To design, after the visit to the garage chain.

They want a hydraulic floor jack for car and van bays. One mechanic rolls it under the vehicle, pumps it up with a long handle, sets axle stands and lowers it again. Plan on 2,000 a year.

What they need:

- Rated load 4 short tons (3,629 kg, 35.6 kN), the class they buy by, at every height, with nothing bent afterwards. Cars often sit toward the edge of the saddle, so count that too.
- The saddle goes under a jacking point 120 mm off the floor and reaches at least 450 mm.
- It takes jacking pads up to 80 mm across without marking them, turns freely, and stays level within 3 degrees.
- Empty, it goes from bottom to top in 12 strokes or fewer. At rated load the hand gives no more than 500 N.
- Lowering is controlled from the end of the handle, at any slant.
- It refuses to raise more than 125% of its rating, and whatever is already up stays up until the stands are in.
- Without the handle it is at most 850 mm long and 420 mm wide, in any working position. Everything packs into an 850 mm carton.
- At most 50 kg, because two people lift it into a van.
- 100,000 pump strokes between overhauls.
- A handle that falls against a car mustn't scratch it.

The floors are concrete, often wet, with road salt and spilt oil.

The maker is a medium-sized garage equipment firm. It has machining, grinding, sheet metal, welding, assembly and painting in house, and regular suppliers for castings, forgings, pressings, heat treatment, plating, rubber, plastics, springs, hydraulic fittings and standard parts.

## Design

**Getting 330 mm of lift out of 120 mm**

The saddle must start below 120 mm and pass 450 mm, so I need at least 330 mm of lift. An upright ram under the saddle would have to close to less than 100 mm, which means four or more nested stages. A scissor lies flat, but with about 60 mm between its pivots when down and 450 mm arms, its actuator must push 35.6 kN × cot 7.7° = 263 kN. A swinging arm does better, and it leaves the hydraulics behind the load.

I make the arm 373 mm between pivots, on a shaft 143 mm above the floor. It swings from 12.7° below level to 60.7° above. With 43.5 mm from saddle pin to pad top, the saddle runs from 105 to 512 mm.

The arm is a bell crank, with ears 90 mm long below the shaft. The ram lies under the shaft and pushes a trunnion block forward, and two 155 mm links pull the ears after it. The links are in tension, so they can't buckle. The worst case is the arm right down: 35.6 kN × 364 mm over a lever of 76.8 mm gives 169 kN. With pivot friction I allow 185 kN.

A cylinder on its own pivot would see no side force, but it would carry pumps, valves and handle joint about with it. I fix it. The links tilt by 4.3° at most, which puts about 7.6 kN across the ram at full lift, and the ram's long nut takes that, levered up to about 35 kN at its front edge; the pressure there must still be worked out.

The saddle swings on an arc, so the jack must roll 190 mm under load between level arm and full lift. Hence wheels at all four corners, and steering casters behind.

**Keeping the saddle level**

A saddle fixed to the arm would tilt by 73°. Two levelling links make a parallelogram with frame, arm and saddle base. When the arm is down, arm and links are only 29.8 mm apart, square to their length. Rated load on the saddle's front edge, 62 mm ahead of its pin, then pushes each link with 35.6 × 62 / 29.8 / 2 = 37 kN. A 42 x 10 mm bar of that length buckles at 52 kN.

**Two pumps on one handle**

A 55 mm bore and 107 mm stroke take 254 ml, at 71 MPa, or 78 with friction. A 60 mm bore would bring 71 down to 60, but the reservoir already passes between the arm's inner ears with 1.5 mm a side, so the whole frame would widen.

A single pump doing the lift in 12 strokes needs a 33.4 mm plunger. At 78 MPa that is 68 kN, and about 1,450 N at the hand. So I use two: 15 mm for pressure and 38 mm for speed, both pressed by a roller on a 25 mm crank in the handle's yoke. Together they raise the empty saddle in eight strokes. Above 1.5 MPa the speed pump spills to the reservoir. The pressure pump then needs 13.8 kN, the speed pump 1.7 and the springs 0.8; 16.3 kN × 25 / 1,175 mm is 350 N at the grip. A full loaded lift takes about 60 strokes.

Balls on drilled seats trap the oil. The overload ball sits on the pump side of the discharge ball, so when it opens the load stays up.

A release knob on the block would bring the mechanic down beside the car. Instead the handle twists a needle valve through a universal joint centred on the yoke's axis, so it works at any slant.

**Closing the force loop**

The ram's thrust returns through the valve block into the side plates and up to the arm shaft. Four M16 bolts carry 46 kN each on average. In one 6 mm plate that is 480 MPa of bearing, beyond S355, so a welded 6 mm doubler brings it to 240 on average; I estimate about 300 at the hardest-loaded bolt.

Each drive link takes 93 kN. Beside its eye are 2 × 14 × 10 mm, so 331 MPa: toughened 42CrMo4. A welded inner ear and spacer make each arm ear a fork, which holds the pin on both sides of the link.

The saddle's front rim asks most of the plates. With the arm down, the links' 74 kN along the arm and the load's 35.6 kN add up to 89 kN on the saddle pin, 44.5 kN for each of the arm's eyes. The 4.9 x 8 mm on the thin side of an eye then sees 568 MPa, and the 7 x 6 mm under the link pin in the saddle base 440. S355 would stretch there by about 1.0 and 0.8 mm, and under the ear pins, at 305 MPa, the inner ears would bed in by 0.1. So the arm's cheeks, inner ears and top, the saddle base and the doublers are S700MC. The base's plate is ordered with its 8 mm inside bends guaranteed, because a wider bend would foul the arm. The saddle pin bends to 425 MPa, too much for plain C45, so it is toughened alloy steel.

With the arm down each front roller carries 15.3 kN from a centred load, 28.5 mm outside its plate. That bends the 19.8 mm axle to 570 MPa, so it is toughened alloy steel too. At full lift each caster gets about 8 kN from a centred load.

**How it is made at 2,000 a year**

Press tools for the big plates wouldn't pay. Frame, arm, saddle base and caster forks are mostly laser cut plate, S355 or S700MC, bent where needed and MIG welded, with bores finished after welding. That asks for one thickness per piece, holes clear of bends and room for the torch. The cut edges are rounded, because square ones can cut hands, and then all is powder coated against salt.

Valve block, yoke, front rollers and caster wheels are sand cast in ductile iron, with draft, and 2 mm of stock on machined faces. The block's passages are straight drillings, plugged. The saddle is drop forged C45. Shafts, pins, barrels and valve parts are turned; ram and pressure plunger are induction hardened, ground and chromed, which needs plain cylindrical surfaces. The cylinder is bored and honed from thick tube. At the overload setting its 66 mm wall sees 494 MPa of hoop stress, against the 500 I allow. A 64 mm neck just outside the block would see about 590, so the thread into the block is cut on the full 66 mm. That leaves 1.1 mm of iron between this thread's relief and the drillings beside it, which carry only the reservoir's oil. The slanted suction drillings pass the tank seal's groove with only 0.6 mm, so they must be drilled within 0.2 mm of their place. Race hoods and pump shroud are drawn cups. The saddle's pad is oil-proof rubber moulded round a washer.

The handle is two tubes, 700 and 600 mm, joined by a sprung button, with a foam sleeve on each. The upper sleeve's wide end is drawn down over the joint, to cover the button and the lower tube's end; rolled back, it frees the button.

I buy balls, O-rings, the piston's U-cup, circlips, screws, strainers and the casters' 51105 thrust bearings. Springs are wound to order.

**Putting it together**

The frame is welded and coated, and the levelling links are bolted inside it. Arm, saddle base, drive links and the complete power unit are joined on the bench and lowered in as one. Arm shaft, link pin and block bolts fix them. Then come yoke and tie rods, axle and rollers, casters, cover and handle. The cover comes off again to set the overload valve under a test load.

**Check against the brief**

- **Rated load, centred:** nearly met. I estimate that no main section yields, but the holes for the block bolts may bed in by up to 0.1 mm at the first test lift, because the side plates are S355; they must be S700MC too.
- **Rated load near the edge:** missed. On the side rim, one front roller carries about 21 kN and bends the axle to about 800 MPa, beyond its steel's 750 or so; it must be 22 mm thick, which brings 600. On the very front rim with the arm down, the eyes of arm and saddle base see at most 568 MPa of their 700, by the sums above. But each link bolt then leans on its side plate with 37 kN, or 381 MPa less what its nut's friction takes, so these holes may bed in by about 0.1 mm too. So may the arm shaft's: drive links and saddle pin together pull it with 248 kN, and 124 kN on each side's 30 x 12 mm of plate and boss is 344 MPa. S700MC plates and bosses must cure both.
- **Heights:** met, 105 and 512 mm. With the arm down the saddle base hangs only 5 mm off the floor, so it must be raised to cross a sill.
- **Pads, turning, level:** the saddle turns fully, and its rubber is 96 mm across. The steel head of the pad's screw lies only 0.6 mm below the rubber's top, and the saddle's steel lugs round it 0.5 mm, so marking under load is to be tested; there are 15 mm of height to spare for thicker rubber. Level is met: about 0.6 mm of total pin play over 29.8 mm is 1.2° of the 3 allowed, as long as the eyes aren't stretched.
- **Strokes:** met, eight of at most 12.
- **Hand force:** 350 N by the sum above; to be tested, because dry pins could bring it near 540 N. That is over 500, so the pressure plunger must shrink to 14 mm, which takes off about 11%.
- **Lowering from the handle:** works at every slant, but a quarter turn opens 1.6 mm² at the 3 mm seat and drops the full load within a second: missed. The drilling from the cylinder to that seat needs a flow limiter, and more length to hold it; beyond the seat, it would put the load's pressure on the stem's seal. How finely it controls the load is to be tested.
- **Overload:** met only low down. The valve opens at 89 MPa, 114% of the peak with pivot friction and 125% without it, so there is no margin if the pins run freely. Near the top the same load needs only about 42 MPa, so the jack would raise roughly twice its rating there: missed. A cam on the arm must ease the valve's spring as the saddle rises, its curve worked out for free pins.
- **Holding:** to be tested at rated load; drilled seats that leak must get hardened inserts.
- **Size:** met. It is about 760 mm long with the yoke pressed down, and 380 mm wide with the casters at their worst angle, against 850 and 420.
- **Carton:** met; the jack's 760 mm fit into 850, and the longest handle piece is 700 mm.
- **Mass:** missed, 54.5 kg. The speed pump, the frame widened round the reservoir and the thick links cost it. Side plates, block and yoke must lose 4.5 kg between them, plus whatever the flow limiter, the cam and the thicker axle add, to be worked out.
- **100,000 strokes:** not shown. With 89 coils of 1.6 mm wire the return springs, and with 4.25 of 3.5 mm the pump spring, would reach only about 0.9 of the fatigue strength they need. So they have 95 coils of 1.5 mm and 5 of 3.4 mm, which lowers the stress by 15 and 18% and brings them to about 1.06 and 1.10. The return springs pull 30% less for it, but the empty arm's weight helps them. Both margins are estimates until a fatigue test. The speed spring swings between about 480 and 950 MPa, the pump spring only between 260 and 715, so the former needs more coils or shot peening. The handle spring's life must be worked out, and the plunger seals' tested.
- **Scratching:** met above the yoke. Foam covers 1,120 mm of the handle, up to its soft end plug; bare, the upper tube's zinc-plated steel could scratch. The 41 mm of painted tube between socket and foam lies 4.5 mm deeper than the foam.
- **Wet floors and salt:** not shown. Front axle and caster sleeves are only blackened, and the casters' bearings are bare steel: the former must be plated, the latter packed with grease, and all tried in salt spray.

One more weak spot: the thin race hoods lie in the casters' load path and need a load test.

The model that follows doesn't yet have the flow limiter, the overload valve's cam, the thicker axle, the smaller plunger, the better speed spring, the S700MC side plates and bosses, the plating or the lighter side plates, block and yoke. All of them must be in it before release.

design.py (build123d, millimetres) builds the pieces and their assembly, and ends with product, the parts list, where each made piece names the folder of its shop programs. Its other words: bodies: what moves as one, the first standing still; joins: how the copies of a body hold; joints: a tree, each at 0 in the pose drawn; stops: copies that meet at the end of a range; loops: pins that close a linkage; followers: pushed along until they touch; rolls: how it runs on the floor; springs: their two ends; order: each copy with the way it comes from, and how far; show: about six seconds of the product at work; along: threaded on before the wire is fixed; carries: the load of its use; yearly: how many are made in a year; spec: the ratings, loads, sizes and flows of such a product. Part 1 of 3:

FILE: design.py
"""Hydraulic floor jack, 4 ton, with twin pumps. x runs forward from the arm shaft."""

from collections import namedtuple
from math import acos, asin, atan2, copysign, cos, degrees, pi, radians, sin, sqrt, tan

from build123d import *


PLAY = 0.1  # comes off the pins that turn in reamed holes
GAP = 0.5  # between plates that pass each other
DRAFT, STOCK = 2, 2  # of the sand castings; on their machined faces
BEND_R = {1.5: 1.5, 5: 5, 6: 8, 8: 13}  # inside, by thickness
DRAW_R = 2  # inside the drawn cups, in thicknesses
CLIPS = {12: (11.5, 1, 1.8), 18: (17, 1.2, 2.4), 20: (19, 1.2, 2.6), 28: (26.6, 1.5, 3.2), 30: (28.6, 1.5, 3.5)}  # DIN 471: groove, thickness, width
FINE = 1.5  # pitch of the large threads
SIDES = (-1, 1)  # near and far
KNURL_HOLE, KNURL_FIT = 0.2, 0.08  # a knurled bolt's hole over its thread, and the knurl over that hole
LOAD, RAM_BAR = 35600, 780  # newtons on the saddle, and the oil's highest pressure under them, with the pivots' friction
CHANGEOVER_BAR, PUMP_BAR = 15, 890  # where the speed pump spills, and where the overload valve opens

Drilling = namedtuple("Drilling", "at d depth point thread tapped pitch", defaults=(118, 0, 0, 0))
Coil = namedtuple("Coil", "wire outer coils free fitted")


def tapped(d, pitch, length, depth, point=118):
    """The sizes of a Drilling that is threaded for that length."""
    return round(d - pitch, 1), depth, point, d, length, pitch


# Frame; points are (x, z) in the side view
INNER, PLATE = 95, 6
OUTER = INNER + PLATE
REAR, NOSE, BOTTOM, TOP = -211, 490, 22, 170
SHAFT_AT, YOKE_AT, AXLE_AT = Vector(0, 143), Vector(-178, 134), Vector(455, 38)
SHAFT_D, YOKE_THREAD, AXLE_D, BOSS_L, YOKE_BOSS_L = 30, 18, 20, 6, 12
PIVOT_HOLES = [Drilling(Pos(SHAFT_AT), SHAFT_D, 2 * PLATE), Drilling(Pos(YOKE_AT), *tapped(YOKE_THREAD, FINE, YOKE_BOSS_L + 4, YOKE_BOSS_L + 7)),
               Drilling(Pos(AXLE_AT), AXLE_D, 2 * PLATE)]
TIES_AT, TIE_D = [Vector(-155, 148), Vector(-178, 48)], 14
TIE_HOLE = tapped(8, 1.25, 14, 18)
SLOPE, FLANGE_FROM, FLANGE_L, FLANGE_W = 13.7, -16, 446, 28  # upper flange
SILL_FROM, SILL_TO, SILL_W = -44, 413, 13  # lower flange
NOSE_FROM, NOSE_TOP = 453, 54.5
COVER_X, COVER_L, COVER_T, COVER_SCREW_Z, COVER_SCREWS_X = -86, 88, 1.5, 161, (-27, 27)

# Wheels
ROLLER_D, ROLLER_W, ROLLER_Y, HUB_L, HUB_SEAT, WASHER_T = 76, 53, OUTER + 2, 28.5, 42, 3
ROLLER_WEB = HUB_L - 1  # the casting parts there
AXLE_GRIP = OUTER + GAP + HUB_L + GAP + WASHER_T
CASTER_X, CASTER_Y, BRACKET_T, BRACKET_Z, KING_THREAD = -111, 149, 8, 86, 14
WHEEL_D, WHEEL_W, TRAIL, RIVET_D, FORK_T, FORK_W = 54, 28, 12, 8, 5, 46
HOOD_D, HOOD_H, HOOD_T = 56, 10, 1.5
RACE_D, RACE_BORE, RACE_H = 42, 25, 11  # thrust bearing 51105, whose balls run outside the trail
KING_D, SWIVEL_T, SLEEVE_D = 20, 3, 12
WHEEL_BORE, SLEEVE_BORE, FORK_BORE = SLEEVE_D + 0.2, RIVET_D + 0.2, KING_D + 0.2
RACE_Z = BRACKET_Z - HOOD_T - RACE_H
CROWN_Z, KING_L = RACE_Z - SWIVEL_T, BRACKET_T + 16.5

# Lift linkage
ARM_L, ARM_ANGLE, CHEEK_Y, CHEEK_T, ROOT_R = 373, 59.5, 66.5, 8, 25
ARM_TOP_T, ARM_TOP_W, ARM_TOP_L, ARM_TOP_TILT = 4, 160, 329, 3.5
EAR_L, EAR_ANGLE, EAR_R, EAR_PIN_D = 90, -111, 30, 28
INNER_EAR_R, EAR_T, SPACER_T, SPACER_L, SPACER_BACK, SPACER_TOE = 34, 6, 15, 78, 69, -29  # inner ear and spacer make a fork with each cheek
EAR_Y, EAR_PIN_STEP = CHEEK_Y - SPACER_T - EAR_T, EAR_T + SPACER_T - 0.3
TUBE_D, HORN, NIPPLE_ANGLE = 2 * ROOT_R, 17, -55  # the nipple faces forward under the raised arm
NIPPLE_HOLE = Drilling(Rot(0, 90, 0) * Pos(Z=TUBE_D / 2), *tapped(6, 1, 13, 15))
LEVEL = Vector(42, -40)  # the short side of the parallelogram
BASE_Y, BASE_TOP, SADDLE_X = CHEEK_Y + CHEEK_T + GAP, 27, 11
WEB_X, WEB_H, RIB_X, RIB_H, WEB_T = 44, 36, -30, 28, 10  # under the saddle
LINK_Y, LINK_W, LINK_PIN_D, LINK_THREAD, LINK_BOLT_L = BASE_Y + PLATE + GAP, 42, 18, 16, 31
LINK_T, LINK_BOLT_D = 10, 24  # a link buckles at 52 kN; the rated load on the saddle's rim gives it 37
SADDLE_PIN_D, NOSE_BORE = 20, 20.2
SADDLE_D, SADDLE_FLOOR, SADDLE_RIM, PAD_D, PAD_T = 106, 9.5, 13, 97, 7
STALK_D, STALK_L, PAD_WASHER_D, PAD_WASHER_T = 28, 10.5, 24, 2
PAD_HOLE = tapped(8, 1.25, STALK_L + SADDLE_FLOOR + 3, STALK_L + SADDLE_FLOOR + 5)
DRIVE_L, DRIVE_W, DRIVE_T, DRIVE_CROWN, TRUNNION_D, TRUNNION_BAR = 155, 58, 10, 12, 30, 46
DRIVE_Y = EAR_Y + EAR_T + 1  # leaves room for the trunnion's clip between link and cheek
TRUNNION_GRIP = DRIVE_Y + DRIVE_T
OIL_HOLE = Drilling(Rot(0, 0, 45) * Pos(X=45) * Rot(0, 90, 0), 3, 33)  # into the slack side of the drive link's eye

# Cylinder and reservoir, filled with 0.4 l of ISO VG 32 oil
BLOCK_AT = Vector(-86, 62)  # where the ram's axis leaves the valve block
BORE, STROKE, CYLINDER_D, CYLINDER_THREAD, RECESS = 55, 107, 66, 66, 12  # a thinner neck would yield at the overload setting
PILOT_D, PILOT_L, PILOT_SEAL = 60, 9, 3.6  # the cylinder's rear end, sealed radially in the block
PISTON_L, SEAL_AT, SEAL_BORE, SEAL_L, BACKUP_T = 31, 4, 45, 8, 2  # for a U-cup 45 x 55 x 8
RAM_D, RAM_L, RAM_THREAD, RAM_STUD, RAM_TIP, RAM_TIP_L, RAM_PIN, RAM_PIN_AT = 35, 149, 12, 17, 14, 16, 4, 8
PISTON_HOLE = tapped(RAM_THREAD, FINE, RAM_STUD + 5, RAM_STUD + 8, 180)
RAM_HOLE = Drilling(Pos(RAM_TIP / 2, 0, RAM_L + RAM_PIN_AT) * Rot(0, 90, 0), RAM_PIN + GAP, RAM_TIP)
NUT_THREAD, NUT_NOSE, NUT_IN, NUT_SPIGOT, NUT_AF, NUT_HEX, NUT_L, GLAND_AT = 58, 4, 21, 7.5, 55, 8, 39, 34.5
TANK_D, TANK_BORE, SPIGOT_D, SPIGOT_L, COPPER_T = 88, 85, 84.8, 15, 1.5  # holds 297 ml; the ram takes 254
TANK_GROOVE_D, TANK_GROOVE_W, TANK_SEAL_AT = 81, 3.3, 3.6  # for O-rings 81 x 2.5, from each spigot's end
FILL_AT, FILL_D = 30, 8
FILL_HOLE = Drilling(Pos(-TANK_D / 2, 0, FILL_AT) * Rot(0, -90, 0), FILL_D, 4)
POST_X, POST_Y, POST_H, POST_D, POST_IN = -8.5, 38, 7, 6, 15  # spring anchors
CYLINDER_L = PISTON_L + STROKE + NUT_IN
CYLINDER_PORTS = [Drilling(Rot(0, 0, angle) * Pos(CYLINDER_D / 2, 0, PISTON_L + STROKE + 1) * Rot(0, 90, 0), 4, 7)
                  for angle in range(45, 360, 90)]  # open the rod side to the reservoir wherever the thread stops; the seal never reaches them
NUT_X = BLOCK_AT.X - RECESS + PISTON_L + STROKE
TANK_L = NUT_X + NUT_IN + NUT_SPIGOT - BLOCK_AT.X - GAP

# Valve block, from BLOCK_AT; pairs are (near, far)
BLOCK_R, BLOCK_W, BLOCK_L, BLOCK_PARTING, BLOCK_HEEL, WING_H = 48, 116, 74, -1, -42, 50
BOLTS_AT, BLOCK_THREAD = [Vector(-15, 7), Vector(-50, -5)], 16
BLOCK_BOLT_HOLE, DOUBLER_EDGE = BLOCK_THREAD + 0.2, 24
WING_Y, TOE_X, TOE_Y = INNER - PLATE, 7, CHEEK_Y + CHEEK_T + 3  # the wings end on the doublers; their toes pass outside the arm's cheeks
GALLERY, GALLERY_R, CROSS_GALLERY = 5, 36.9, 6  # oil passages, and the circle on which they meet the reservoir, midway between cylinder thread and tank seal
CHECK_X, CHECK_Y, CHECK_BORE, SUCTION_SEAT, DISCHARGE_SEAT, OUTLET_Z, RETURN_X = -22, 21, 8, -15, 1, 11, -23.5
SUCTION_Y, SUCTION_BALL, DISCHARGE_BALL, RELIEF_BALL, DIMPLE = 8.5, 6.5, 9.5, 4, (3, 0.2)
RELIEF_SEATS, RELIEF_Y, RELIEF_BORE, SPILL_Z = (3, 1.5), 40, 10, 3  # changeover and overload valve; their seats lie on z = 0
RELIEF_THREAD, RELIEF_SCREW_Z, RELIEF_SCREW_L, RELIEF_HEAD = 12, 25, 27, 13
PLUG_THREAD, PLUG_IN, PLUG_L, PLUG_TIP, SLOT = 12, 13, 31, 8.5, 2
GALLERY_PLUG = tapped(8, 1, 11.5, 13)

# Pumps and release valve; depths run from the yoke's axis down the pumps' slant
SLANT, PUMPS_Y, PUMP_OFFSET, FACE = 35, (-32, CHECK_Y), 24.5, 63  # the speed pump is near, the pressure pump far
CRANK, SWING, PUSHER_D, PUSHER_BORE, PUSHER_PIN_D = 25, 58, 22, 12.2, 12
PLUNGER_D, PLUNGER_GROOVE, PLUNGER_L, SHROUD_D, SHROUD_H, SHROUD_T = 15, 11, 49, 40, 26, 1
CAP_D, CAP_T, CAP_BORE, CAP_SOCKET, CAP_PIN, CAP_PIN_AT = 30, 9, 10, 6, 2.5, 3
CAP_HOLE = Drilling(Pos(CAP_D / 2, 0, CAP_PIN_AT) * Rot(0, 90, 0), CAP_PIN, CAP_D)
PLUNGER_HOLE = CAP_HOLE._replace(d=CAP_PIN + 0.2)
BARREL_THREAD, BARREL_PILOT, BARREL_NECK, BARREL_END = 24, 6.5, 22, 81  # the plain pilot stands in the tap's run-out
SPEED_D, SPEED_L, SPEED_HEAD_D, SPEED_HEAD_T, SPEED_SEAL = 38, 41.5, 55, 6, 4.5
SPEED_BARREL_D, SPEED_BARREL_L, SPEED_END, SPEED_FLOOR, SPEED_STUD, SPEED_KEY = 44, 44.5, 75, 3.5, 9.5, 6
STEM_FROM, STEM_HEAD_D, STEM_HEAD_L, STEM_NECK, STEM_D, STEM_LAND, STEM_SEAT, STEM_SEAT_D = 29, 16, 18, 6.5, 12, 6, 91, 3
STEM_THREAD, STEM_PITCH, STEM_END, STEM_TURNS = 10, 1, 83, 2
LEAD_IN_L, LEAD_IN_ANGLE, LEAD_IN_R = 1.5, 20, 0.5  # for the stem's seal, to ISO 3601-2; the opened stem's groove stays below it
LEAD_IN_D = STEM_D + 2 * LEAD_IN_L * tan(radians(LEAD_IN_ANGLE))
KEEPER_T, KEEPER_W, KEEPER_SCREWS = 5, 16, [Vector(6, 11.5 * s) for s in SIDES]
JOINT_D, JOINT_L, JOINT_EAR, JOINT_TIP, JOINT_THROAT, JOINT_GAP, JOINT_BLOCK = 20, 26, 9, 4.5, 11, 12.3, 12
SQUARE, SQUARE_L, SQUARE_R, SQUARE_PILOT, DOWEL_D, DOWEL_SEAT, STEM_PIN_AT = 8, 12, 1, 8.3, 4, 3.96, 33.5
FORK_HOLES = [Drilling(Pos(Y=JOINT_D / 2) * Rot(-90, 0, 0), DOWEL_D + PLAY, JOINT_D), Drilling(Pos(SQUARE / 2, 0, STEM_PIN_AT) * Rot(0, 90, 0), CAP_PIN, SQUARE + 1)]
CROSS_HOLES = [Drilling(Rot(0, 0, angle) * Pos(X=JOINT_BLOCK / 2) * Rot(0, 90, 0), DOWEL_SEAT, JOINT_BLOCK + 2) for angle in (0, 90)]
STEM_LIFT = STEM_PITCH * STEM_TURNS
STEM_SEAL = FACE + STEM_LIFT + STEM_LAND / 2
STEM_HOLE = Drilling(Pos(STEM_HEAD_D / 2, 0, -STEM_PIN_AT - STEM_LIFT / 2) * Rot(0, 90, 0),
                     CAP_PIN + STEM_LIFT + GAP, STEM_HEAD_D + 1)  # leaves the stem its lift on the pin
PUMP_STROKE = 2 * CRANK * sin(radians(SWING / 2))
STROKES = round(BORE**2 * STROKE / (SPEED_D**2 + PLUNGER_D**2) / PUMP_STROKE)  # 8 raise the empty saddle
CAP_TOP = PUSHER_D / 2 - PUMP_STROKE / 2
BARREL_TOP = CAP_TOP + CAP_T + SHROUD_T + PUMP_STROKE

# Yoke and handle; heights run from the yoke's axis up the handle
LEAN, SOCKET_D, SOCKET_FROM, SOCKET_TO, YOKE_T, SCREW_Z, SCREW_SEAT, SCREW_L = 20, 42, 30, 88, 28, 40, 26.5, 12
LEG_Y, LUGS_Y, LUG_T, STOP_H, YOKE_PIN_D = INNER - 13, (61, 42.5), 10.5, 18, 15  # the near lug clears the speed pump
FLOOR_FROM, HANDLE_FROM = 18, JOINT_L + 1  # the socket's floor seats the handle and centres the universal joint
ROLLER_PIN_GRIPS, YOKE_BOLT_IN = [y + LUG_T - 1.5 for y in LUGS_Y], 3.5 + YOKE_BOSS_L + PLATE
HANDLE_D, FOAM_D, FOAM_FROM = 32, 41, 129
HANDLE_BORE, LOWER_L, FOAM_BORE, FOAM_L, SOCKET_L, FUNNEL_D = 25, 700, 30, 520, 16, 13
UPPER_FROM, UPPER_L, UPPER_BORE, OVERLAP, BUTTON_Z, BUTTON_D, GRIP_L = 650, 600, 20, 80, 690, 8, 150
GRIP_D, GRIP_BORE, SKIRT_D, SKIRT_BORE = 34, 23, 43, 34  # the upper tube's foam, and its wide end over the joint
BUTTON_HOLES = [Drilling(Pos(d / 2, 0, BUTTON_Z - z) * Rot(0, 90, 0), BUTTON_D + 0.2, 6) for d, z in ((HANDLE_D, HANDLE_FROM), (HANDLE_BORE, UPPER_FROM))]
THUMB_SEAT = BUTTON_HOLES[0]._replace(d=14, depth=0.5)  # lets a thumb press the button through the wall
TORSION_WIRE, TORSION_R, TORSION_PITCH, TORSION_TURNS, TORSION_Y, TORSION_LEG, TORSION_PRELOAD = 3.5, 11, 3.55, 6, 56, 28, 22


def polar(length, angle):
    return Vector(length, 0).rotate(Axis.Z, angle)


def heading(v):
    return degrees(atan2(v.Y, v.X))


def arm_angle(trunnion_x):
    """The arm's angle when the ram has pushed the trunnion block to that x."""
    reach = Vector(trunnion_x, BLOCK_AT.Y) - SHAFT_AT
    return heading(reach) - EAR_ANGLE - degrees(acos((EAR_L**2 + reach.length**2 - DRIVE_L**2) / (2 * EAR_L * reach.length)))


def leg_angle(pin_at, pin_d, s):
    """Where a leg leaves the handle spring's coils to lie against that pin."""
    reach = pin_at - YOKE_AT
    return (heading(reach) + s * degrees(acos((TORSION_R + (pin_d + TORSION_WIRE) / 2) / reach.length))) % 360


def seated(ball, seat):
    """How far a ball's centre stands off the edge of its seat."""
    return sqrt(ball**2 - seat**2) / 2


def side(at, y=0, angle=0):
    """A piece drawn in the side view, with its z toward the viewer."""
    return Pos(at.X, y, at.Y) * Rot(90, 0, 0) * Rot(0, 0, angle)


def pair(at, y, angle=0):
    """The near and the far place of a piece whose z points outward."""
    return [Pos(at.X, s * y, at.Y) * Rot(-90 * s, 0, 0) * Rot(0, 0, angle) for s in SIDES]


NOSE_AT = SHAFT_AT + polar(ARM_L, ARM_ANGLE)
EAR_AT = SHAFT_AT + polar(EAR_L, ARM_ANGLE + EAR_ANGLE)
TRUNNION_AT = Vector(EAR_AT.X + sqrt(DRIVE_L**2 - (EAR_AT.Y - BLOCK_AT.Y) ** 2), BLOCK_AT.Y)
TRUNNION_HOME = BLOCK_AT.X - RECESS + PISTON_L + RAM_L + TRUNNION_BAR / 2
RAM_RANGE = [TRUNNION_HOME + s - TRUNNION_AT.X for s in (0, STROKE)]
LIFT_RANGE = [arm_angle(TRUNNION_AT.X + s) - ARM_ANGLE for s in RAM_RANGE]
PUSHER_AT = YOKE_AT + polar(CRANK, -90 - SLANT - SWING / 2)
PUSHER_IN_YOKE, TIE_IN_YOKE = [(at - YOKE_AT).rotate(Axis.Z, -LEAN) for at in (PUSHER_AT, TIES_AT[0])]
TORSION_FROM, TORSION_TO = leg_angle(TIES_AT[0], TIE_D, 1), leg_angle(PUSHER_AT, PUSHER_PIN_D - PLAY, -1)
TORSION_L = TORSION_PITCH * (TORSION_TURNS + (TORSION_TO - TORSION_FROM) / 360)
TORSION_TIPS = [polar(TORSION_R, TORSION_FROM) + polar(TORSION_LEG, TORSION_FROM - 90),
                polar(TORSION_R, TORSION_TO) + polar(TORSION_LEG, TORSION_TO + 90) - (0, 0, TORSION_L)]
BLOCK = Pos(BLOCK_AT.X, 0, BLOCK_AT.Y)
YOKE = Pos(YOKE_AT.X, 0, YOKE_AT.Y) * Rot(0, -LEAN, 0)
SLANTED = Pos(YOKE_AT.X - BLOCK_AT.X, 0, YOKE_AT.Y - BLOCK_AT.Y) * Rot(0, SLANT - 90, 0)  # in the block


def pump(s, depth):
    return SLANTED * Pos(-PUMP_OFFSET, PUMPS_Y[s > 0], -depth)


PORT_DEPTH = (CHECK_X - pump(1, 0).position.X) / cos(radians(SLANT))  # where the pumps' axes reach the check valves
PORT_AT = Vector(CHECK_X, pump(1, PORT_DEPTH).position.Z)
SUCTION_Z, SUCTION_RUN = -sqrt(GALLERY_R**2 - SUCTION_Y**2), Vector(SPIGOT_L - CHECK_X, CHECK_Y - SUCTION_Y)
INLETS = [Pos(SPIGOT_L, s * SUCTION_Y, SUCTION_Z) * Rot(0, 0, -s * heading(SUCTION_RUN)) * Rot(0, 90, 0) for s in SIDES]  # slanted, to reach the reservoir's bottom
DRAIN = Pos(RETURN_X, 0, -BLOCK_R) * Rot(180, 0, 0)

# Features that many pieces share


def rod(d, z0, z1, mode=Mode.ADD):
    with Locations((0, 0, (z0 + z1) / 2)):
        Cylinder(d / 2, abs(z1 - z0), mode=mode)


def hole(d, z0, z1):
    rod(d, z0, z1, Mode.SUBTRACT)


def groove(d, z0, z1):
    with BuildSketch(Plane.XY.offset(min(z0, z1))) as ring:
        Circle(d)
        Circle(d / 2, mode=Mode.SUBTRACT)
    extrude(ring.sketch, abs(z1 - z0), mode=Mode.SUBTRACT)


def clip_groove(d, z, s=1):
    """The DIN 471 groove for a clip that holds what ends at z, on the end that s points to."""
    groove(CLIPS[d][0], s * (z + PLAY), s * (z + PLAY + CLIPS[d][1] + 0.1))


def thread_relief(d, z, s, pitch=FINE):
    """DIN 76, from the shoulder at z the way that s points."""
    groove(d - 1.5 * pitch, z, z + 2 * s * pitch)


def rims(*heights, d=None):
    """The round edges at those heights: the largest at each, or those of that diameter."""
    found = [edges().filter_by(GeomType.CIRCLE).filter_by_position(Axis.Z, z - 0.01, z + 0.01).sort_by(SortBy.RADIUS) for z in heights]
    return [e for level in found for e in level if abs(2 * e.radius - (d or 2 * level[-1].radius)) < 0.01]

def outline(*corners):
    """A polygon of corners (x, y), or (x, y, radius) where one is rounded."""
    with BuildSketch() as shape:
        Polygon(*[c[:2] for c in corners], align=None)
        for x, y, radius in (c for c in corners if len(c) > 2):
            fillet(shape.vertices().sort_by_distance((x, y, 0))[0], radius)
    return shape.sketch


def turn(*corners, mode=Mode.ADD):
    """Revolves an outline of (radius, z) about z."""
    revolve(Plane.XZ * outline(*corners), Axis.Z, mode=mode)


def hexagon(af, z0, z1):
    """A hexagon across flats af, with its corners bevelled at both ends."""
    with BuildPart() as head:
        with BuildSketch(Plane.XY.offset(z0)):
            RegularPolygon(af / 2, 6, major_radius=False)
        extrude(amount=z1 - z0)
        r, bevel = af / 2 - 0.3, 0.1 * af * tan(radians(30))
        turn((0, z0), (r, z0), (0.6 * af, z0 + bevel), (0.6 * af, z1 - bevel), (r, z1), (0, z1), mode=Mode.INTERSECT)
    add(head.part)


def cone(d, point=118):
    """The length of a drill's point."""
    return d / 2 / tan(radians(point / 2))


def drill(at, d, depth, point=118, thread=0, tapped=0, pitch=0):
    """A hole drilled down the z of at, and its thread."""
    with BuildPart() as tool:
        turn((0, 0), (d / 2, 0), (d / 2, -depth), (0, -depth - cone(d, point)))
        if thread:
            rod(thread, 0, -tapped)
    add(at * tool.part, mode=Mode.SUBTRACT)


def drill_all(drillings):
    for holes in drillings.values():
        for sizes in holes:
            drill(*sizes)


def drafted(shape, depth, angle=DRAFT):
    """A shape drawn in (y, z), and drawn out to x = depth with a casting's draft."""
    with BuildPart() as body:
        extrude(Plane.YZ * shape, abs(depth), taper=angle)
        if depth < 0:
            mirror(about=Plane.YZ, mode=Mode.REPLACE)
    return body.part


def allowance(angle, radius, t):
    """The flat length of a bend."""
    return radians(abs(angle)) * (radius + k_factor(radius, t) * t)


def k_factor(radius, t):
    return 0.38 if radius < t + 0.01 else 0.43 if radius <= 3 * t else 0.5


def flange(width, t, angle, shape):
    """A bend along x on a plate that ends there, and the flange of that shape beyond it."""
    hinge = Axis((0, 0, BEND_R[t] + t if angle > 0 else -BEND_R[t]), (copysign(1, angle), 0, 0))
    with BuildPart() as bent:
        with BuildSketch(Plane.XZ):
            Rectangle(width, t, align=Align.MIN)
        revolve(axis=hinge, revolution_arc=abs(angle))
        add(extrude(shape, t, mode=Mode.PRIVATE).rotate(hinge, abs(angle)))
    return bent.part

# Frame


def make_side_plate_near():
    bend = BEND_R[PLATE]
    taper = allowance(90, bend, PLATE) / tan(radians(SLOPE))  # the blank's straight top edge runs out across the bend
    with BuildPart() as upper:
        add(flange(FLANGE_L, PLATE, 90, outline((taper, 0), (FLANGE_L, 0), (FLANGE_L, FLANGE_W, 18), (taper + FLANGE_W / tan(radians(SLOPE)), FLANGE_W))))
        for angle in range(-15, 106, 15):
            with BuildSketch(Pos(0, 0, bend + PLATE) * Rot(90 + angle, 0, 0)), Locations((taper * angle / 90, -bend - PLATE / 2)):
                Rectangle(2 * taper, PLATE + 2, align=(Align.MAX, Align.CENTER))
        loft(mode=Mode.SUBTRACT)
    slope = Pos(FLANGE_FROM, TOP) * Rot(0, 0, -SLOPE)
    relief = [tuple((slope * Pos(FLANGE_L + u, v)).position)[:2] for u, v in ((14, 5), (4, 0))]  # frees the bend's end
    sill = SILL_TO - SILL_FROM
    with BuildPart() as plate:
        with BuildSketch():
            add(outline((REAR, BOTTOM, 8), (NOSE, BOTTOM, 12), (NOSE, NOSE_TOP, 12), *[(*at, 10) for at in relief],
                        (FLANGE_FROM, TOP), (REAR + 14, TOP, 28), (REAR, 118, 10)))
            holes = [(SHAFT_AT, SHAFT_D), (AXLE_AT, AXLE_D), (YOKE_AT, YOKE_THREAD), (SHAFT_AT + LEVEL, LINK_THREAD + KNURL_HOLE)]
            holes += [(at, 9) for at in TIES_AT] + [(BLOCK_AT + at, BLOCK_BOLT_HOLE) for at in BOLTS_AT]
            holes += [((COVER_X + x, COVER_SCREW_Z), 6) for x in COVER_SCREWS_X]
            for at, d in holes:
                with Locations(at):
                    Circle(d / 2, mode=Mode.SUBTRACT)
        extrude(amount=PLATE)
        add(slope * upper.part)
        add(Pos(SILL_TO, BOTTOM) * Rot(0, 0, 180) * flange(sill, PLATE, 90, outline((0, 0), (sill, 0), (sill, SILL_W, 4), (0, SILL_W, 4))))
    return plate.part


def make_side_plate_far():
    return mirror(make_side_plate_near(), Plane.XY)


def make_doubler():
    """Welded inside the side plate, where the block's bolts bear."""
    front, rear = BOLTS_AT
    with BuildPart() as doubler:
        with BuildSketch():
            with Locations((front + rear) / 2):
                RectangleRounded(front.X - rear.X + 2 * DOUBLER_EDGE, front.Y - rear.Y + 2 * DOUBLER_EDGE, 8)
            with Locations(BOLTS_AT):
                Circle(BLOCK_BOLT_HOLE / 2, mode=Mode.SUBTRACT)
        extrude(amount=PLATE / 2, both=True)
    return doubler.part


def make_shaft_boss():
    with BuildPart() as boss:
        rod(46, 0, BOSS_L)
        hole(SHAFT_D, 0, BOSS_L)
        chamfer(rims(BOSS_L), 1.5)
    return boss.part


def make_yoke_boss():
    with BuildPart() as boss:
        rod(35, 0, YOKE_BOSS_L)
        hole(YOKE_THREAD, 0, YOKE_BOSS_L)
        chamfer(rims(YOKE_BOSS_L), 1.5)
    return boss.part


def make_caster_bracket_far():
    rear, front, width, reach = -31, 36, 74, CASTER_Y - OUTER
    with BuildPart() as bracket:
        with BuildSketch():
            with BuildLine():
                Polyline((rear, width), (rear, 0), (front, 0), (front, width), (-rear, width))
                ThreePointArc((-rear, width), (0, reach + 36), (rear, width))
            make_face()
            with Locations((0, reach)):
                Circle((KING_THREAD + KNURL_HOLE) / 2, mode=Mode.SUBTRACT)
        extrude(amount=BRACKET_T)
        add(Pos(front, width) * Rot(0, 0, -90) * flange(width, BRACKET_T, -29, outline((0, 0), (width, 0), (width, 104), (width - 8, 104, 3), (0, 2))))
        add(Pos(rear, 0) * Rot(0, 0, 90) * flange(width, BRACKET_T, -40, outline((0, 0), (width, 0), (width, 6), (0, 27))))
    return bracket.part


def make_caster_bracket_near():
    return mirror(make_caster_bracket_far(), Plane.XZ)


def make_nose_plate():
    width, flat = 2 * INNER, NOSE - 1 - PLATE - BEND_R[PLATE] - NOSE_FROM
    with BuildPart() as plate:
        Box(flat, width, PLATE, align=(Align.MIN, Align.CENTER, Align.MIN))
        add(Pos(flat, INNER) * Rot(0, 0, -90) * flange(width, PLATE, -90, outline((0, 0), (width, 0), (width, 17), (0, 17))))
    return plate.part


def make_cover():
    flat, depth = INNER - COVER_T - BEND_R[COVER_T], 18
    with BuildPart() as cover:
        Box(COVER_L, flat, COVER_T, align=(Align.CENTER, Align.MIN, Align.MAX))
        add(Pos(-COVER_L / 2, flat, -COVER_T) * flange(COVER_L, COVER_T, -90, outline((0, 0), (COVER_L, 0), (COVER_L, depth, 3), (0, depth, 3))))
        for x in COVER_SCREWS_X:
            drill(pair(Vector(x, COVER_SCREW_Z - TOP), INNER)[1], 6.4, 2 * COVER_T)  # for an M5 clinch nut
        mirror(about=Plane.XZ)
    return cover.part


def make_tie_rod():
    with BuildPart() as tie:
        rod(TIE_D, -INNER, INNER)
        chamfer(rims(-INNER, INNER), 0.5)
        for end in (Rot(0, 0, 0), Rot(180, 0, 0)):
            drill(end * Pos(Z=INNER), *TIE_HOLE)
    return tie.part


def clipped_pin(d, grip, land, play=PLAY):
    """A pin with a circlip groove at each end, grip from its middle."""
    end = grip + CLIPS[d][1] + land
    with BuildPart() as pin:
        rod(d - play, -end, end)
        chamfer(rims(-end, end), 0.5)
        for s in SIDES:
            clip_groove(d, grip, s)
    return pin.part


def knurled_bolt(head_d, head, neck_d, neck, d, knurl, length):
    """Its nut draws the knurl into the plate like a wheel stud's, so it needs no holding. z = 0 is its shoulder."""
    with BuildPart() as bolt:
        rod(head_d, -neck - head, -neck)
        rod(neck_d, -neck, 0)
        rod(d + KNURL_HOLE + KNURL_FIT, 0, knurl)
        rod(d, knurl, length)
        chamfer(rims(length), 1.3)
        chamfer(rims(-neck - head), 0.5)
    return bolt.part


# Wheels


def make_front_axle():
    return clipped_pin(AXLE_D, AXLE_GRIP, 2.5, 2 * PLAY)


def front_roller_casting():
    """Dished on both sides; z = 0 is the hub's inner end."""
    inner, r = ROLLER_Y - OUTER - GAP, ROLLER_D / 2
    outer, web = inner + ROLLER_W, ROLLER_WEB
    with BuildPart() as casting:
        turn((0, -STOCK), (16, -STOCK), (18, web - 7, 3), (r - 8, web - 7, 3), (r - 4, inner), (r + STOCK, inner), (r + STOCK + 1, web), (r + STOCK, outer),
             (r - 4, outer), (r - 8, web, 3), (20, web, 2), (19, HUB_L + STOCK), (0, HUB_L + STOCK))
    return casting.part


def make_front_roller():
    inner = ROLLER_Y - OUTER - GAP
    with BuildPart() as roller:
        add(front_roller_casting())
        rod(ROLLER_D, 0, inner + ROLLER_W, Mode.INTERSECT)
        hole(HUB_SEAT, HUB_L, HUB_L + STOCK)
        hole(AXLE_D, 0, HUB_L)
        chamfer(rims(inner, inner + ROLLER_W), 0.8)
    return roller.part


def make_caster_fork():
    rear, front, flat = -20, 24, FORK_W / 2 - FORK_T - BEND_R[FORK_T]
    axle = Vector(-TRAIL - rear, CROWN_Z - FORK_T - BEND_R[FORK_T] - WHEEL_D / 2)
    with BuildPart() as fork:
        with Locations((rear, 0)):
            Box(front - rear, flat, FORK_T, align=(Align.MIN, Align.MIN, Align.MAX))
        leg = outline((0, 0), (front - rear, 0), (front - rear, 6, 8), (axle.X + 7.5, axle.Y + 14, 13.5), (axle.X - 20, axle.Y + 14, 13.5), (0, 12, 20))
        add(Pos(rear, flat, -FORK_T) * flange(front - rear, FORK_T, -90, leg))
        drill(pair(Vector(-TRAIL, WHEEL_D / 2 - CROWN_Z), FORK_W / 2)[1], RIVET_D, 2 * FORK_T)
        mirror(about=Plane.XZ)
        hole(FORK_BORE, 0, -FORK_T)
    return fork.part


def make_swivel_plate():
    """Welded on the fork; carries the thrust bearing all round, and centres it."""
    top = SWIVEL_T + RACE_H - GAP
    with BuildPart() as plate:
        rod(FORK_W, 0, SWIVEL_T)
        rod(RACE_BORE - PLAY / 2, SWIVEL_T, top)
        chamfer(rims(0, top), 0.5)
        hole(FORK_BORE, 0, top)
    return plate.part


def make_caster_sleeve():
    """The wheel turns on it; the rivet draws the fork's legs against its ends."""
    end = FORK_W / 2 - FORK_T
    with BuildPart() as sleeve:
        rod(SLEEVE_D, -end, end)
        chamfer(rims(-end, end), 0.3)
        hole(SLEEVE_BORE, -end, end)
    return sleeve.part


def caster_wheel_casting():
    hub, tread, r = FORK_W / 2 - FORK_T - GAP + STOCK, WHEEL_W / 2, WHEEL_D / 2 + STOCK
    with BuildPart() as casting:
        turn((0, 0), (r + 0.5, 0), (r, tread), (r - 7, tread), (r - 9, 6, 3), (11, 6, 3), (10, hub), (0, hub))
        mirror(about=Plane.XY)
    return casting.part


def make_caster_wheel():
    hub = FORK_W / 2 - FORK_T - GAP
    with BuildPart() as wheel:
        add(caster_wheel_casting())
        rod(WHEEL_D, -hub, hub, Mode.INTERSECT)
        hole(WHEEL_BORE, -hub, hub)
        chamfer(rims(-WHEEL_W / 2, WHEEL_W / 2), 1.5)
    return wheel.part


def cup(d, height, t, bore):
    """A drawn cup, with the outside of its floor on z = 0 and its rim below."""
    with BuildPart() as shell:
        turn((bore / 2, 0), (d / 2, 0, DRAW_R * t + t), (d / 2, -height), (d / 2 - t, -height), (d / 2 - t, -t, DRAW_R * t), (bore / 2, -t))
    return shell.part


def make_race_hood():
    return cup(HOOD_D, HOOD_H, HOOD_T, KING_D + GAP)


def make_king_bolt():
    """Its neck passes the hood, and is drawn up against the bracket itself."""
    neck = HOOD_T + RACE_H + SWIVEL_T + FORK_T + GAP
    return knurled_bolt(26, 5, KING_D, neck, KING_THREAD, BRACKET_T - GAP, KING_L)


# Lift linkage


EAR = polar(EAR_L, EAR_ANGLE)
EAR_BACK = EAR_ANGLE - 90 - degrees(asin((EAR_R - ROOT_R) / EAR_L))


def top_edge(length):
    return polar(ROOT_R, 90 - ARM_TOP_TILT) + polar(length, -ARM_TOP_TILT)


def back_edge(length):
    return polar(ROOT_R, EAR_BACK) + polar(length, EAR_BACK + 90)


def arm_plate(t, rim, *holes):
    """A plate of the arm: rim runs from its top edge round to its back edge, and between these it is notched for the tube."""
    with BuildPart() as plate:
        with BuildSketch():
            with BuildLine():
                add(rim)
                Polyline(rim @ 1, back_edge(HORN), (0, 0), top_edge(HORN), rim @ 0)
            make_face()
            for at, d in (((0, 0), TUBE_D + 0.3), *holes):
                with Locations(at):
                    Circle(d / 2, mode=Mode.SUBTRACT)
        extrude(amount=t / 2, both=True)
    return plate.part


def make_cheek():
    eye, nose_r = Vector(ARM_L, 0), 15
    knee, chin, chin_r = Vector(190, -68.5), eye + (4, -19), 20  # behind levelling link and saddle base
    front = heading(chin - eye) + degrees(acos((nose_r - chin_r) / (chin - eye).length))
    throat = heading(knee - chin) + degrees(acos(chin_r / (knee - chin).length))
    belly = heading(knee - EAR) - degrees(acos(EAR_R / (knee - EAR).length))
    with BuildLine() as rim:
        Line(top_edge(ARM_TOP_L + 22), eye + polar(nose_r, 135))
        nose = CenterArc(eye, nose_r, 135, front - 135)
        Line(nose @ 1, chin + polar(chin_r, front))
        jaw = CenterArc(chin, chin_r, front, throat - front)
        Polyline(jaw @ 1, knee, EAR + polar(EAR_R, belly))
        CenterArc(EAR, EAR_R, belly, EAR_BACK - belly)
    return arm_plate(CHEEK_T, rim.wire(), (EAR, EAR_PIN_D), (eye, NOSE_BORE))


def make_ear_spacer():
    """Ends above the drive link's swing."""
    return arm_plate(SPACER_T, Polyline(top_edge(SPACER_L), (SPACER_L, SPACER_TOE), back_edge(SPACER_BACK)))


def make_inner_ear():
    toe = Vector(SPACER_L - 7, SPACER_TOE - 18)  # leaves a land on the spacer for the weld
    front = heading(toe - EAR) - degrees(acos(INNER_EAR_R / (toe - EAR).length))
    with BuildLine() as rim:
        Polyline(top_edge(toe.X), toe, EAR + polar(INNER_EAR_R, front))
        CenterArc(EAR, INNER_EAR_R, front, EAR_BACK - front)
    return arm_plate(EAR_T, rim.wire(), (EAR, TRUNNION_D))


def make_arm_top():
    wrap, tail = 40, 14
    with BuildPart() as top:
        with BuildSketch():
            with BuildLine():
                bend = CenterArc((0, 0), ROOT_R + ARM_TOP_T / 2, 90, wrap)
                Line(bend @ 0 + (ARM_TOP_L, 0), bend @ 0)
                Line(bend @ 1, bend @ 1 + (bend % 1) * tail)
            trace(line_width=ARM_TOP_T)
        extrude(amount=ARM_TOP_W / 2, both=True)
    return top.part


def make_arm_tube():
    end = INNER - GAP
    with BuildPart() as tube:
        rod(TUBE_D, -end, end)
        hole(SHAFT_D, -end, end)
        chamfer(rims(-end, end), 0.5)
        drill(*NIPPLE_HOLE)
    return tube.part


def make_arm_shaft():
    return clipped_pin(SHAFT_D, OUTER + BOSS_L, 3)


def make_ear_pin():
    """In double shear. z = 0 is flush with the inner ear; the step and a clip hold it in the cheek."""
    grip = CHEEK_Y + CHEEK_T - EAR_Y
    with BuildPart() as pin:
        rod(TRUNNION_D - PLAY, 0, EAR_PIN_STEP)
        rod(EAR_PIN_D - PLAY, EAR_PIN_STEP, grip + 4)
        chamfer(rims(0, grip + 4), 0.5)
        clip_groove(EAR_PIN_D, grip)
    return pin.part


def make_drive_link():
    r = DRIVE_W / 2
    corner = DRIVE_L + r - DRIVE_CROWN
    with BuildPart() as link:
        with BuildSketch():
            with BuildLine():
                Line((0, r), (corner, r))
                ThreePointArc((corner, r), (DRIVE_L + r, 0), (corner, -r))
                Line((corner, -r), (0, -r))
                ThreePointArc((0, -r), (-r, 0), (0, r))
            make_face()
            with Locations((0, 0), (DRIVE_L, 0)):
                Circle(TRUNNION_D / 2, mode=Mode.SUBTRACT)
        extrude(amount=DRIVE_T / 2, both=True)
        drill(*OIL_HOLE)
    return link.part


def make_levelling_link():
    r = LINK_W / 2
    with BuildPart() as link:
        with BuildSketch():
            add(outline((-r, -r, r - 1), (ARM_L + 22, 7 - r, 15), (ARM_L + 20, 13, 30), (ARM_L + 13, 7 + r, 5), (-r, r, r - 1)))
            for x, d in ((0, LINK_BOLT_D), (ARM_L, LINK_PIN_D)):
                with Locations((x, 0)):
                    Circle(d / 2, mode=Mode.SUBTRACT)
        extrude(amount=LINK_T / 2, both=True)
    return link.part


def make_link_bolt():
    """Its neck is drawn up against a washer on the side plate."""
    neck = INNER - WASHER_T - LINK_Y + 0.2
    return knurled_bolt(32, 4, LINK_BOLT_D - PLAY, neck, LINK_THREAD, WASHER_T + PLATE - GAP, LINK_BOLT_L)


def make_link_pin():
    return clipped_pin(LINK_PIN_D, LINK_Y + LINK_T, 1.5)


def make_saddle_base():
    """The origin lies on the saddle pin."""
    rear, front, flat, drop = -35, 60, BASE_Y - BEND_R[PLATE], BASE_TOP - PLATE - BEND_R[PLATE]
    ear = [(front, -56, 14), (14, -56, 12), (14, -30, 8)]  # behind the levelling link
    cheek = [(rear, drop), (front, drop), *ear, (2, -24, 20), (-17, -18, 10), (rear, 8, 3)]
    with BuildPart() as base:
        with Locations((rear, 0, BASE_TOP)):
            Box(front - rear, flat, PLATE, align=(Align.MIN, Align.MIN, Align.MAX))
        add(Pos(rear, flat, BASE_TOP - PLATE) * flange(front - rear, PLATE, -90, outline(*[(x - rear, drop - z, *r) for x, z, *r in cheek])))
        for at, d in ((Vector(0, 0), SADDLE_PIN_D), (LEVEL, LINK_PIN_D)):
            drill(pair(at, BASE_Y + PLATE)[1], d, PLATE + 1, 180)
        mirror(about=Plane.XZ)
        with Locations((SADDLE_X, 0)):
            hole(STALK_D + 0.3, BASE_TOP - PLATE, BASE_TOP)
    return base.part


def make_saddle_web():
    with BuildPart() as web:
        with BuildSketch():
            add(outline((-BASE_Y, -WEB_H), (BASE_Y, -WEB_H), (BASE_Y, 0, BEND_R[PLATE]), (-BASE_Y, 0, BEND_R[PLATE])))
        extrude(amount=WEB_T)
    return web.part


def make_saddle_rib():
    """Only its thin ends reach over the arm's cheeks."""
    end = -BEND_R[PLATE] - 0.2
    with BuildPart() as rib:
        with BuildSketch():
            add(outline((0, -RIB_H), (CHEEK_Y - 12, -RIB_H, 10), (CHEEK_Y - 2.5, end, 6), (BASE_Y, end), (BASE_Y, 0, BEND_R[PLATE]), (0, 0)))
            mirror(about=Plane.YZ)
        extrude(amount=WEB_T)
    return rib.part


def make_saddle_pin():
    end = BASE_Y + PLATE
    with BuildPart() as pin:
        rod(SADDLE_PIN_D + 0.07, -end, end)
        chamfer(rims(-end, end), 0.8)
    return pin.part


def saddle_forging():
    r, rim, lug, pocket = SADDLE_D / 2, SADDLE_RIM, SADDLE_RIM + 3, PAD_D / 2 + GAP
    with BuildPart() as forging:
        turn((0, -STALK_L - 1), (STALK_D / 2 + 1.5, -STALK_L - 1, 1.5), (STALK_D / 2 + 3, -1, 3), (r - 8, -1, 2), (r - 2, 6, 8), (r, rim), (r - 0.5, lug),
             (pocket + 0.5, lug), (pocket - 0.5, SADDLE_FLOOR, 2), (0, SADDLE_FLOOR))
        for angle in range(45, 360, 90):  # four lugs stay between the notches
            with BuildSketch(Plane.YZ.rotated((0, 0, angle))):
                Polygon((-21, rim), (21, rim), (26, lug + 1), (-26, lug + 1), align=None)
            extrude(amount=r + 1, mode=Mode.SUBTRACT)
    return forging.part


def make_saddle():
    with BuildPart() as saddle:
        add(saddle_forging())
        hole(SADDLE_D, -STALK_L - 1, 0)
        rod(STALK_D - PLAY, -STALK_L, 0)
        chamfer(rims(-STALK_L), 0.5)
        clip_groove(STALK_D, PLATE + PLAY, -1)
        drill(Pos(Z=-STALK_L) * Rot(180, 0, 0), *PAD_HOLE)
    return saddle.part


def make_pad():
    """Moulded over the rim of the washer that its screw clamps."""
    r, rim = PAD_D / 2 - 0.5, PAD_WASHER_D / 2
    with BuildPart() as pad:
        turn((rim, 0), (r, 0, 2), (r, PAD_T, 1.5), (10.5, PAD_T, 1), (9.5, PAD_WASHER_T), (rim, PAD_WASHER_T))
    return pad.part


# Cylinder and ram


def trunnion_drillings():
    half = TRUNNION_BAR / 2
    top = Pos(Y=half) * Rot(-90, 0, 0)
    return {"back": [Drilling(Pos(X=-half) * Rot(0, -90, 0), RAM_TIP, RAM_TIP_L + 1, 180)],
            "top": [Drilling(Pos(X=RAM_PIN_AT - half) * top, RAM_PIN, TRUNNION_BAR), *[Drilling(Pos(Z=s * POST_Y) * top, POST_D, POST_IN + 2) for s in SIDES]]}


def make_trunnion_block():
    end = TRUNNION_GRIP + 3
    with BuildPart() as block:
        Box(TRUNNION_BAR, TRUNNION_BAR, 2 * (DRIVE_Y - PLAY))
        rod(TRUNNION_D - PLAY, -end, end)
        chamfer(rims(-end, end), 0.3)
        for s in SIDES:
            clip_groove(TRUNNION_D, TRUNNION_GRIP, s)
        drill_all(trunnion_drillings())
    return block.part


def make_ram():
    with BuildPart() as ram:
        rod(RAM_D - PLAY / 2, 0, RAM_L)
        rod(RAM_THREAD, -RAM_STUD, 0)
        rod(RAM_TIP - 2 * PLAY, RAM_L, RAM_L + RAM_TIP_L)
        chamfer(rims(-RAM_STUD, RAM_L, RAM_L + RAM_TIP_L), 1)
        chamfer(rims(0), 0.3)
        thread_relief(RAM_THREAD, 0, -1)
        drill(*RAM_HOLE)
    return ram.part

def make_piston():
    land = SEAL_AT + SEAL_L + BACKUP_T
    with BuildPart() as piston:
        rod(26, 0, 1.5)  # stands on the block when it is home, clear of the oil inlets
        rod(SEAL_BORE + 5, 1.5, SEAL_AT - GAP)  # the U-cup is stretched over this rim
        rod(SEAL_BORE, SEAL_AT - GAP, land)
        rod(BORE - 0.08, land, PISTON_L)
        chamfer(rims(1.5, PISTON_L), 0.8)
        drill(Pos(Z=PISTON_L), *PISTON_HOLE)
    return piston.part

def make_cylinder():
    """Its rear end butts on the block, metal to metal."""
    pilot, floor = (PILOT_D - PLAY / 2) / 2, PISTON_L + STROKE - 1.5
    with BuildPart() as cylinder:
        turn((0, 0), (pilot - 0.4, 0), (pilot, 1.5), (pilot, PILOT_L + 1), (0, PILOT_L + 1))
        rod(CYLINDER_D, PILOT_L + 1, CYLINDER_L)
        chamfer(rims(PILOT_L + 1), 0.9)
        hole(BORE, 0, CYLINDER_L)
        hole(NUT_THREAD, floor, CYLINDER_L)
        hole(NUT_THREAD + 0.5, floor, floor + 5)  # thread relief
        turn((0, floor), (BORE / 2 + 0.75, floor), (BORE / 2, floor - 2.5), (0, floor - 2.5), mode=Mode.SUBTRACT)  # leads the seal in
        for port in CYLINDER_PORTS:
            drill(*port)
    return cylinder.part


def make_reservoir():
    """Floats on the O-rings of block and tank nut."""
    r = TANK_BORE / 2
    with BuildPart() as tank:
        rod(TANK_D, 0, TANK_L)
        turn((0, 0), (r + 0.7, 0), (r, 2), (r, TANK_L - 2), (r + 0.7, TANK_L), (0, TANK_L), mode=Mode.SUBTRACT)
        drill(*FILL_HOLE)
    return tank.part


def tank_groove(z):
    groove(TANK_GROOVE_D, z - TANK_GROOVE_W / 2, z + TANK_GROOVE_W / 2)


def make_tank_nut():
    """The piston's top stop. The ram bears on its long bore, on the oil's side of the seal."""
    shoulder, flange_end = NUT_IN + NUT_SPIGOT, NUT_L - NUT_HEX
    with BuildPart() as nut:
        rod(BORE - 1, 0, NUT_NOSE)
        rod(NUT_THREAD, NUT_NOSE, NUT_IN)
        rod(SPIGOT_D, NUT_IN, shoulder)
        rod(TANK_D, shoulder, flange_end)
        with BuildSketch(Plane.XY.offset(flange_end)):
            RegularPolygon(NUT_AF / 2, 6, major_radius=False)
        extrude(amount=NUT_HEX)
        hole(RAM_D, 0, NUT_L)
        hole(RAM_D + GAP, GLAND_AT, NUT_L)  # the dry lip stands clear of the ram
        chamfer(rims(NUT_NOSE), 0.9)
        chamfer(rims(NUT_IN, flange_end) + rims(0, d=RAM_D) + rims(NUT_L, d=RAM_D + GAP), 0.5)
        thread_relief(NUT_THREAD, NUT_IN, -1)
        tank_groove(NUT_IN + TANK_SEAL_AT)
        hole(RAM_D + 4.8, GLAND_AT - 2, GLAND_AT + 2)  # O-ring 35 x 3
    return nut.part


def make_fill_plug():
    """The reservoir's hole squeezes its slit shut against oil; a tenth of a bar either way opens it for air."""
    r, wall = FILL_D / 2 + 0.45, (TANK_D - TANK_BORE) / 2 + 0.3
    with BuildPart() as plug:
        turn((2, -0.5), (2.2, 3), (7, 3, 1), (7, 0), (r, 0), (r, -wall), (r + 0.5, -wall - 0.5), (r - 1, -wall - 2.5),
             (2.2, -wall - 2.5), (2, -1.3), (0, -1.3), (0, -0.5))
        Box(3.5, 0.2, 2 * wall, mode=Mode.SUBTRACT)
    return plug.part


# Valve block, pumps and valves


def block_drillings():
    """The block's holes, by the face that they are drilled from; drills' points form the valve seats."""
    def top(x, y):
        return Pos(x, y, BLOCK_R)

    def front(y, z):
        return Pos(SPIGOT_L, y, z) * Rot(0, 90, 0)

    def to_seat(length, d, seat):
        return length - cone(d - seat, 140)

    stem, floor, speed_floor = SLANTED * Pos(Z=-FACE), BARREL_END + COPPER_T - FACE, SPEED_END + COPPER_T - FACE
    chamber = to_seat(STEM_SEAT - FACE, STEM_THREAD - STEM_PITCH, STEM_SEAT_D)
    holes = {
        "slant": [Drilling(stem, STEM_D, STEM_LIFT + STEM_LAND + GAP, 140),  # release valve: the seal's bore,
                  Drilling(stem, *tapped(STEM_THREAD, STEM_PITCH, STEM_END - FACE + 4.5, chamber, 140)),  # its thread and chamber,
                  Drilling(stem, STEM_SEAT_D, 38),  # and its seat, open to the cylinder
                  *[Drilling(stem * Pos(at), *tapped(5, 0.8, 9.5, 11, 140)) for at in KEEPER_SCREWS],
                  Drilling(pump(-1, FACE), SPEED_BARREL_D + GAP, speed_floor, 180),
                  Drilling(pump(-1, FACE), *tapped(PLUG_THREAD, 1, speed_floor + SPEED_STUD + 2, speed_floor + SPEED_STUD + 4, 140)),
                  Drilling(pump(1, FACE), *tapped(BARREL_THREAD, FINE, floor - 2.5, floor, 180))],
        "bottom": [Drilling(DRAIN, *GALLERY_PLUG),
                   Drilling(DRAIN, GALLERY, BLOCK_R + 20.5),  # from the release chamber down to a plug,
                   *[Drilling(at * Pos(Z=1), GALLERY, SUCTION_RUN.length + 1) for at in INLETS]],
        "front": [Drilling(front(0, -GALLERY_R), GALLERY, SPIGOT_L - RETURN_X)],  # and on to the reservoir, under its oil
        "top": []}
    for s, wing, seat in zip(SIDES, ("near", "far"), RELIEF_SEATS):
        check, relief, cross = top(CHECK_X, s * CHECK_Y), top(CHECK_X, s * RELIEF_Y), pair(PORT_AT, WING_Y)[s > 0]
        upper = to_seat(BLOCK_R - DISCHARGE_SEAT, PLUG_THREAD - 1, CHECK_BORE)
        holes["top"] += [Drilling(check, *tapped(PLUG_THREAD, 1, PLUG_IN + 3, upper, 140)),  # discharge ball
                         Drilling(check, CHECK_BORE, to_seat(BLOCK_R - SUCTION_SEAT, CHECK_BORE, GALLERY), 140),  # suction ball
                         Drilling(check, GALLERY, BLOCK_R - SUCTION_Z + 1),
                         Drilling(relief, *tapped(RELIEF_THREAD, 1, RELIEF_HEAD + 2, RELIEF_HEAD + 4)),
                         Drilling(relief, RELIEF_BORE, to_seat(BLOCK_R, RELIEF_BORE, seat), 140),
                         Drilling(relief, seat, BLOCK_R - PORT_AT.Y),  # the relief ball's seat, open to the pump
                         Drilling(top(POST_X, s * POST_Y), POST_D, POST_IN + 2, 140)]
        holes["slant"] += [Drilling(pump(s, FACE), GALLERY, PORT_DEPTH - FACE)]
        holes["front"] += [Drilling(front(s * CHECK_Y, OUTLET_Z), GALLERY, SPIGOT_L - CHECK_X),  # from the discharge ball to the cylinder
                           Drilling(front(s * sqrt(GALLERY_R**2 - SPILL_Z**2), SPILL_Z), GALLERY, SPIGOT_L - CHECK_X - 1)]  # from the relief ball to the reservoir
        holes[wing] = [Drilling(cross, *GALLERY_PLUG), Drilling(cross, CROSS_GALLERY, WING_Y - CHECK_Y - 1),  # joins pump, relief valve and check valves
                       *[Drilling(pair(at, WING_Y)[s > 0], *tapped(BLOCK_THREAD, 2, 27.5, 31, 140)) for at in BOLTS_AT]]
    return holes


def block_casting():
    """Parted just behind the reservoir's seat, and drawn from the sand along x."""
    top, wing, r, half = BLOCK_R + STOCK + 1, WING_Y + STOCK + 2, BLOCK_R, BLOCK_W / 2
    with BuildSketch() as front:
        Circle(r)
        add(outline((-half, 0), (half, 0), (half, top, 6), (-half, top, 6)))
        wings = RectangleRounded(2 * wing, WING_H, 6)
        fillet(vertices().filter_by(lambda v: abs(abs(v.Y) - WING_H / 2) < 0.01 and abs(v.X) < half + 1), 6)
    with BuildPart() as casting:
        add(Pos(X=BLOCK_PARTING) * drafted(front.sketch, -BLOCK_PARTING - BLOCK_L, DRAFT - 0.5))
        split(bisect_by=Plane(SLANTED * Pos(0, 0, STOCK - FACE)), keep=Keep.BOTTOM)
        split(bisect_by=Plane((BLOCK_HEEL, 0, -r), z_dir=(-1, 0, -1)), keep=Keep.BOTTOM)
        with BuildPart(mode=Mode.PRIVATE) as boss:
            turn((0, BLOCK_PARTING - 1), (r - 0.5, BLOCK_PARTING - 1), (r - 0.5, BLOCK_PARTING),
                 (TANK_D / 2 + 1.2, BLOCK_PARTING, 2), (TANK_D / 2 + 0.5, SPIGOT_L + STOCK), (0, SPIGOT_L + STOCK))
        add(Rot(0, 90, 0) * boss.part)
        with BuildPart():  # a toe backs each front bolt
            add(Pos(X=BLOCK_PARTING) * drafted(wings, TOE_X - BLOCK_PARTING))
            between = outline((BLOCK_PARTING, TOE_Y, 8), (BLOCK_PARTING, -TOE_Y, 8), (TOE_X, -TOE_Y - GAP), (TOE_X, TOE_Y + GAP))
            extrude(between, WING_H, both=True, mode=Mode.SUBTRACT)
    return casting.part
